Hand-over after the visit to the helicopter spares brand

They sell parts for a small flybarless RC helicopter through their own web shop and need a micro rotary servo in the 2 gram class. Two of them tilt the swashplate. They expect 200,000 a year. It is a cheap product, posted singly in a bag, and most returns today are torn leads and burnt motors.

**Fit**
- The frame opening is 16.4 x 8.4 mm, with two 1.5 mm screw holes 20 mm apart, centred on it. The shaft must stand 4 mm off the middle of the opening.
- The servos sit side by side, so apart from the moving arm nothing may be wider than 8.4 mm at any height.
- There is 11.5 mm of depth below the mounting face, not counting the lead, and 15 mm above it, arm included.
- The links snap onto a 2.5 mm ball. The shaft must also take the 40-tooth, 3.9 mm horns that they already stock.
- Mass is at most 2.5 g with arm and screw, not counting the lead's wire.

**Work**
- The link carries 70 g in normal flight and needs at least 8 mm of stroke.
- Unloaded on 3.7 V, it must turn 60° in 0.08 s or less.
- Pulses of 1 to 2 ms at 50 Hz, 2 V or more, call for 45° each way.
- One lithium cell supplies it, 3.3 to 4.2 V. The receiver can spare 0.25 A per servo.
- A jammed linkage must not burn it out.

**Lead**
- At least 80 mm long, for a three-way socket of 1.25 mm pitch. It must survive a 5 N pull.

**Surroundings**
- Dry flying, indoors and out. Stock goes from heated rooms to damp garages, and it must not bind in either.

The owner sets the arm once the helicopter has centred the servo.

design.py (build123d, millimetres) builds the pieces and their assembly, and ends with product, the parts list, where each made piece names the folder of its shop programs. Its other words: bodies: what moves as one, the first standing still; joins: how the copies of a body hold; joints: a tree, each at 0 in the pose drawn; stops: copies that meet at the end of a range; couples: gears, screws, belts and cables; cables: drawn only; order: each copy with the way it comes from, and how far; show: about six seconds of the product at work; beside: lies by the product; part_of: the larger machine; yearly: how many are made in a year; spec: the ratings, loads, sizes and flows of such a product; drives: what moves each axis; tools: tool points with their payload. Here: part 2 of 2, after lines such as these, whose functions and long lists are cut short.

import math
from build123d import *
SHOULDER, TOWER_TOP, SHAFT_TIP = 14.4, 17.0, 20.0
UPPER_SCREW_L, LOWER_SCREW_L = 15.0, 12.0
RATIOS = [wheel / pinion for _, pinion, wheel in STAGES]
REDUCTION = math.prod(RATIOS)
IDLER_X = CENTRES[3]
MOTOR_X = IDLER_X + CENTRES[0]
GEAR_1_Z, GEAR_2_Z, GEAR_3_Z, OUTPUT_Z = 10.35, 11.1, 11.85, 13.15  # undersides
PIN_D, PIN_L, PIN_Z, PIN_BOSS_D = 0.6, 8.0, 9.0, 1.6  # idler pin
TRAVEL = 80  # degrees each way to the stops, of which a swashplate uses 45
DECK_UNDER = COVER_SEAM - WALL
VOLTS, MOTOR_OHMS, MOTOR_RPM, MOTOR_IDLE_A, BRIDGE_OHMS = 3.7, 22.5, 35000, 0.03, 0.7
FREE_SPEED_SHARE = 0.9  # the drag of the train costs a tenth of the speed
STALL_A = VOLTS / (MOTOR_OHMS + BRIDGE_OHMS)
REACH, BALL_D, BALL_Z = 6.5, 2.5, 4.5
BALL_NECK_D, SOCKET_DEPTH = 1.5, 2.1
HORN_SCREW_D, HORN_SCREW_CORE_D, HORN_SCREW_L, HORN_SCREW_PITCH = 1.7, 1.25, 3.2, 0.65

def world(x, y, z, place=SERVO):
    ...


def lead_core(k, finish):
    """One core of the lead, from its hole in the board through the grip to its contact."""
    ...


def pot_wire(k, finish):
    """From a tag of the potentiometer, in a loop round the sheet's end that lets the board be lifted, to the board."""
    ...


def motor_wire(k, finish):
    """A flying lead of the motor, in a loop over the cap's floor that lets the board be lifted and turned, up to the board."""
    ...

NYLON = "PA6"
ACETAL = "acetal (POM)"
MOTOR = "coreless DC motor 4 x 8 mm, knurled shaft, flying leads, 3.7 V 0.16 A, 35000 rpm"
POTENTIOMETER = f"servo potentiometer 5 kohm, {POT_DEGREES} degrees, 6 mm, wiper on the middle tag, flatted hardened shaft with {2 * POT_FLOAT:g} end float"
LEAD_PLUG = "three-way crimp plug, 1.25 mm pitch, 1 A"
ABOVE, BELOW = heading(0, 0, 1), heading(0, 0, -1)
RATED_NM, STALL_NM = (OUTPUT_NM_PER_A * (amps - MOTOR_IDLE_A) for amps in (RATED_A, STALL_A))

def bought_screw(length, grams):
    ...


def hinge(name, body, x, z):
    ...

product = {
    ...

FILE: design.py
    "pieces": {
        "Top cover": {"folder": "top_cover", "material": NYLON, "finish": "black plastic"},
        "Middle case": {"folder": "middle_case", "material": NYLON, "finish": "black plastic"},
        "Bottom cap": {"folder": "bottom_cap", "material": NYLON, "finish": "black plastic"},
        "Motor pinion": {"folder": "motor_pinion", "material": NYLON, "finish": "white plastic"},
        "First gear": {"folder": "first_gear", "material": NYLON, "finish": "white plastic"},
        "Second gear": {"folder": "second_gear", "material": NYLON, "finish": "white plastic"},
        "Third gear": {"folder": "third_gear", "material": NYLON, "finish": "white plastic"},
        "Output gear": {"folder": "output_gear", "material": ACETAL, "finish": "white plastic"},
        "Horn": {"folder": "horn", "material": ACETAL, "finish": "white plastic"},
        "Control board": {"folder": "control_board", "material": "FR4", "finish": "green"},
        "Insulating sheet": {"folder": "insulating_sheet", "material": "PET", "finish": "clear"},
        "Idler pin": {"bought": f"hardened and ground dowel pin {PIN_D:g} x {PIN_L:g}", "material": "bearing steel 100Cr6", "finish": "steel", "grams": 0.02},
        "Motor stator": {"bought": MOTOR, "material": "steel", "finish": "nickel", "grams": 0.38},
        "Motor rotor": {"bought": MOTOR, "material": "copper", "finish": "copper", "grams": 0.08},
        "Potentiometer body": {"bought": POTENTIOMETER, "material": "PBT-GF30", "finish": "black plastic", "grams": 0.09},
        "Potentiometer shaft": {"bought": POTENTIOMETER, "material": "stainless steel 420", "finish": "steel", "grams": 0.06},
        "Plug housing": {"bought": LEAD_PLUG, "material": "PA6", "finish": "white plastic", "grams": 0.03},
        "Plug contact": {"bought": LEAD_PLUG, "material": "phosphor bronze", "finish": "tin", "grams": 0.01},
        "Upper case screw": bought_screw(UPPER_SCREW_L, 0.07),
        "Lower case screw": bought_screw(LOWER_SCREW_L, 0.05),
        "Horn screw": {"bought": f"washer-head tapping screw {HORN_SCREW_D:g} x {HORN_SCREW_L:g}", "material": "steel", "finish": "nickel", "grams": 0.09},
    },
    "bodies": {
        "case": ["Middle case-1"],
        "output": ["Output gear-1", "Potentiometer shaft-1"],
        "third gear": ["Third gear-1"],
        "second gear": ["Second gear-1"],
        "first gear": ["First gear-1"],
        "rotor": ["Motor rotor-1", "Motor pinion-1"],
    },
    # The wires' ends are soldered, and the lead's are crimped into the contacts; cables take no joins
    "joins": [
        ["Idler pin-1", "Middle case-1", "press"],
        ["Motor stator-1", "Middle case-1", "glue"],
        ["Potentiometer body-1", "Middle case-1", "glue"],
        ["Motor pinion-1", "Motor rotor-1", "press"],
        ["Output gear-1", "Potentiometer shaft-1", "press"],
    ],
    "joints": [
        {**hinge("output", "output", 0, TOWER_TOP), "range": [-TRAVEL, TRAVEL]},
        hinge("third gear", "third gear", IDLER_X, GEAR_3_Z),
        hinge("second gear", "second gear", 0, GEAR_2_Z),
        hinge("first gear", "first gear", IDLER_X, GEAR_1_Z),
        hinge("rotor", "rotor", MOTOR_X, DECK_UNDER),
    ],
    "stops": [{"joint": "output", "at": way * TRAVEL, "between": ["Output gear-1", "Top cover-1"]} for way in (1, -1)],
    "couples": [
        {"follows": "third gear", "drive": "output", "ratio": -RATIOS[3], "between": ["Third gear-1", "Output gear-1"]},
        {"follows": "second gear", "drive": "third gear", "ratio": -RATIOS[2], "between": ["Second gear-1", "Third gear-1"]},
        {"follows": "first gear", "drive": "second gear", "ratio": -RATIOS[1], "between": ["First gear-1", "Second gear-1"]},
        {"follows": "rotor", "drive": "first gear", "ratio": -RATIOS[0], "between": ["Motor pinion-1", "First gear-1"]},
    ],
    "drives": [{"joint": "output", "by": ["Motor stator-1", "Motor rotor-1"], "rated": round(RATED_NM, 4), "peak": round(STALL_NM, 4), "speed": round(6 * MOTOR_RPM * FREE_SPEED_SHARE / REDUCTION), "brake": False}],
    # The load acts on the horn's ball. The horn lies loose until the user fits it, so the ball's place is given on the output gear
    "tools": [{"on": "Output gear-1", "at": world(REACH, 0, SHAFT_TIP - SOCKET_DEPTH + BALL_Z), "payload_kg": 0.07}],
    # One rail: 3.7 V (3.3 to 4.2) from the helicopter's receiver, 5 mA at rest and 0.16 A at stall, by the red and brown cores to J1; plug and 30 AWG cores bear 1 A.
    # Motor: H-bridge Q1 to Q4 (0.7 A), J2, red and blue wires. Potentiometer: RV1, three blue wires, its middle tag to U1's converter. There is no stop button or holding brake.
    # Pulse at 50 Hz, 2 V or more: yellow core to J1, through R1 to the controller U1. 1 to 2 ms give 45 degrees each way, 0.67 to 2.33 ms give 75, and without pulses the motor is off.
    # U1 never asks for the stops, gives the motor no more than 3.7 V from a full cell, and switches it at 250 kHz, so that the coreless coil smooths its current.
    # It keeps a tally of the coil's heat: when that is spent, by a stall or a linkage that binds, it gives full drive only in bursts.
    "cables": [
        lead_core(0, "#7a4a42 plastic"), lead_core(1, "#d8342c plastic"), lead_core(2, "#ecbc1c plastic"),
        *[pot_wire(k, "blue plastic") for k in range(3)],
        motor_wire(0, "blue plastic"), motor_wire(1, "red plastic"),
    ],
    # The potentiometer is centred by its own shaft in the deck before it is glued. Gears, journal and thrust faces are greased as they go on.
    # A blade in the slot of the potentiometer's shaft sets it to centre and backs it while the output gear is pressed on.
    # The eight wires are soldered with the board lifted out, and the servo is tried; then the board is seated, the lead is laid in the cap's notch, and the cap closes on it.
    "order": [
        {"put": ["Middle case-1"]},
        {"put": ["Idler pin-1"], "from": ABOVE, "travel": 4},
        {"put": ["Potentiometer body-1", "Potentiometer shaft-1"], "from": BELOW, "travel": 14},
        {"group": "motor", "steps": [{"put": ["Motor stator-1", "Motor rotor-1"]}, {"put": ["Motor pinion-1"], "from": ABOVE, "travel": 3}]},
        {"put": ["@motor"], "from": BELOW, "travel": 10},
        {"put": ["First gear-1"], "from": ABOVE, "travel": 8},
        {"put": ["Second gear-1"], "from": ABOVE, "travel": 8},
        {"put": ["Third gear-1"], "from": ABOVE, "travel": 8},
        {"put": ["Output gear-1"], "from": ABOVE, "travel": 6},
        {"put": ["Top cover-1"], "from": ABOVE, "travel": 12},
        {"put": ["Insulating sheet-1"], "from": BELOW, "travel": 6},
        {"put": ["Control board-1"], "from": BELOW, "travel": 6},
        {"put": ["Bottom cap-1"], "from": BELOW, "travel": 6},
        {"put": ["Upper case screw-1", "Upper case screw-2"], "from": ABOVE, "travel": 19},
        {"put": ["Lower case screw-1"], "from": BELOW, "travel": 14},
        {"put": ["Plug housing-1", "Plug contact-1", "Plug contact-2", "Plug contact-3"], "from": [0, 0, 1], "travel": 10},
        {"put": ["Horn-1", "Horn screw-1"], "from": [0, 0, 1], "travel": 10},
    ],
    "beside": ["Horn-1", "Horn screw-1"],
    "part_of": "model helicopter",
    "show": [
        {"move": {"output": 45}, "seconds": 0.8},
        {"move": {"output": -45}, "seconds": 1.2},
        {"move": {"output": 75}, "seconds": 1.4},
        {"move": {"output": -75}, "seconds": 1.6},
        {"move": {"output": 0}, "seconds": 1.0},
    ],
    "spec": {"grams": 2.2, "volts": VOLTS, "watts": round(VOLTS * STALL_A, 2), "loads": [{"joint": "output", "newton_metres": round(STALL_NM, 4)}]},
}
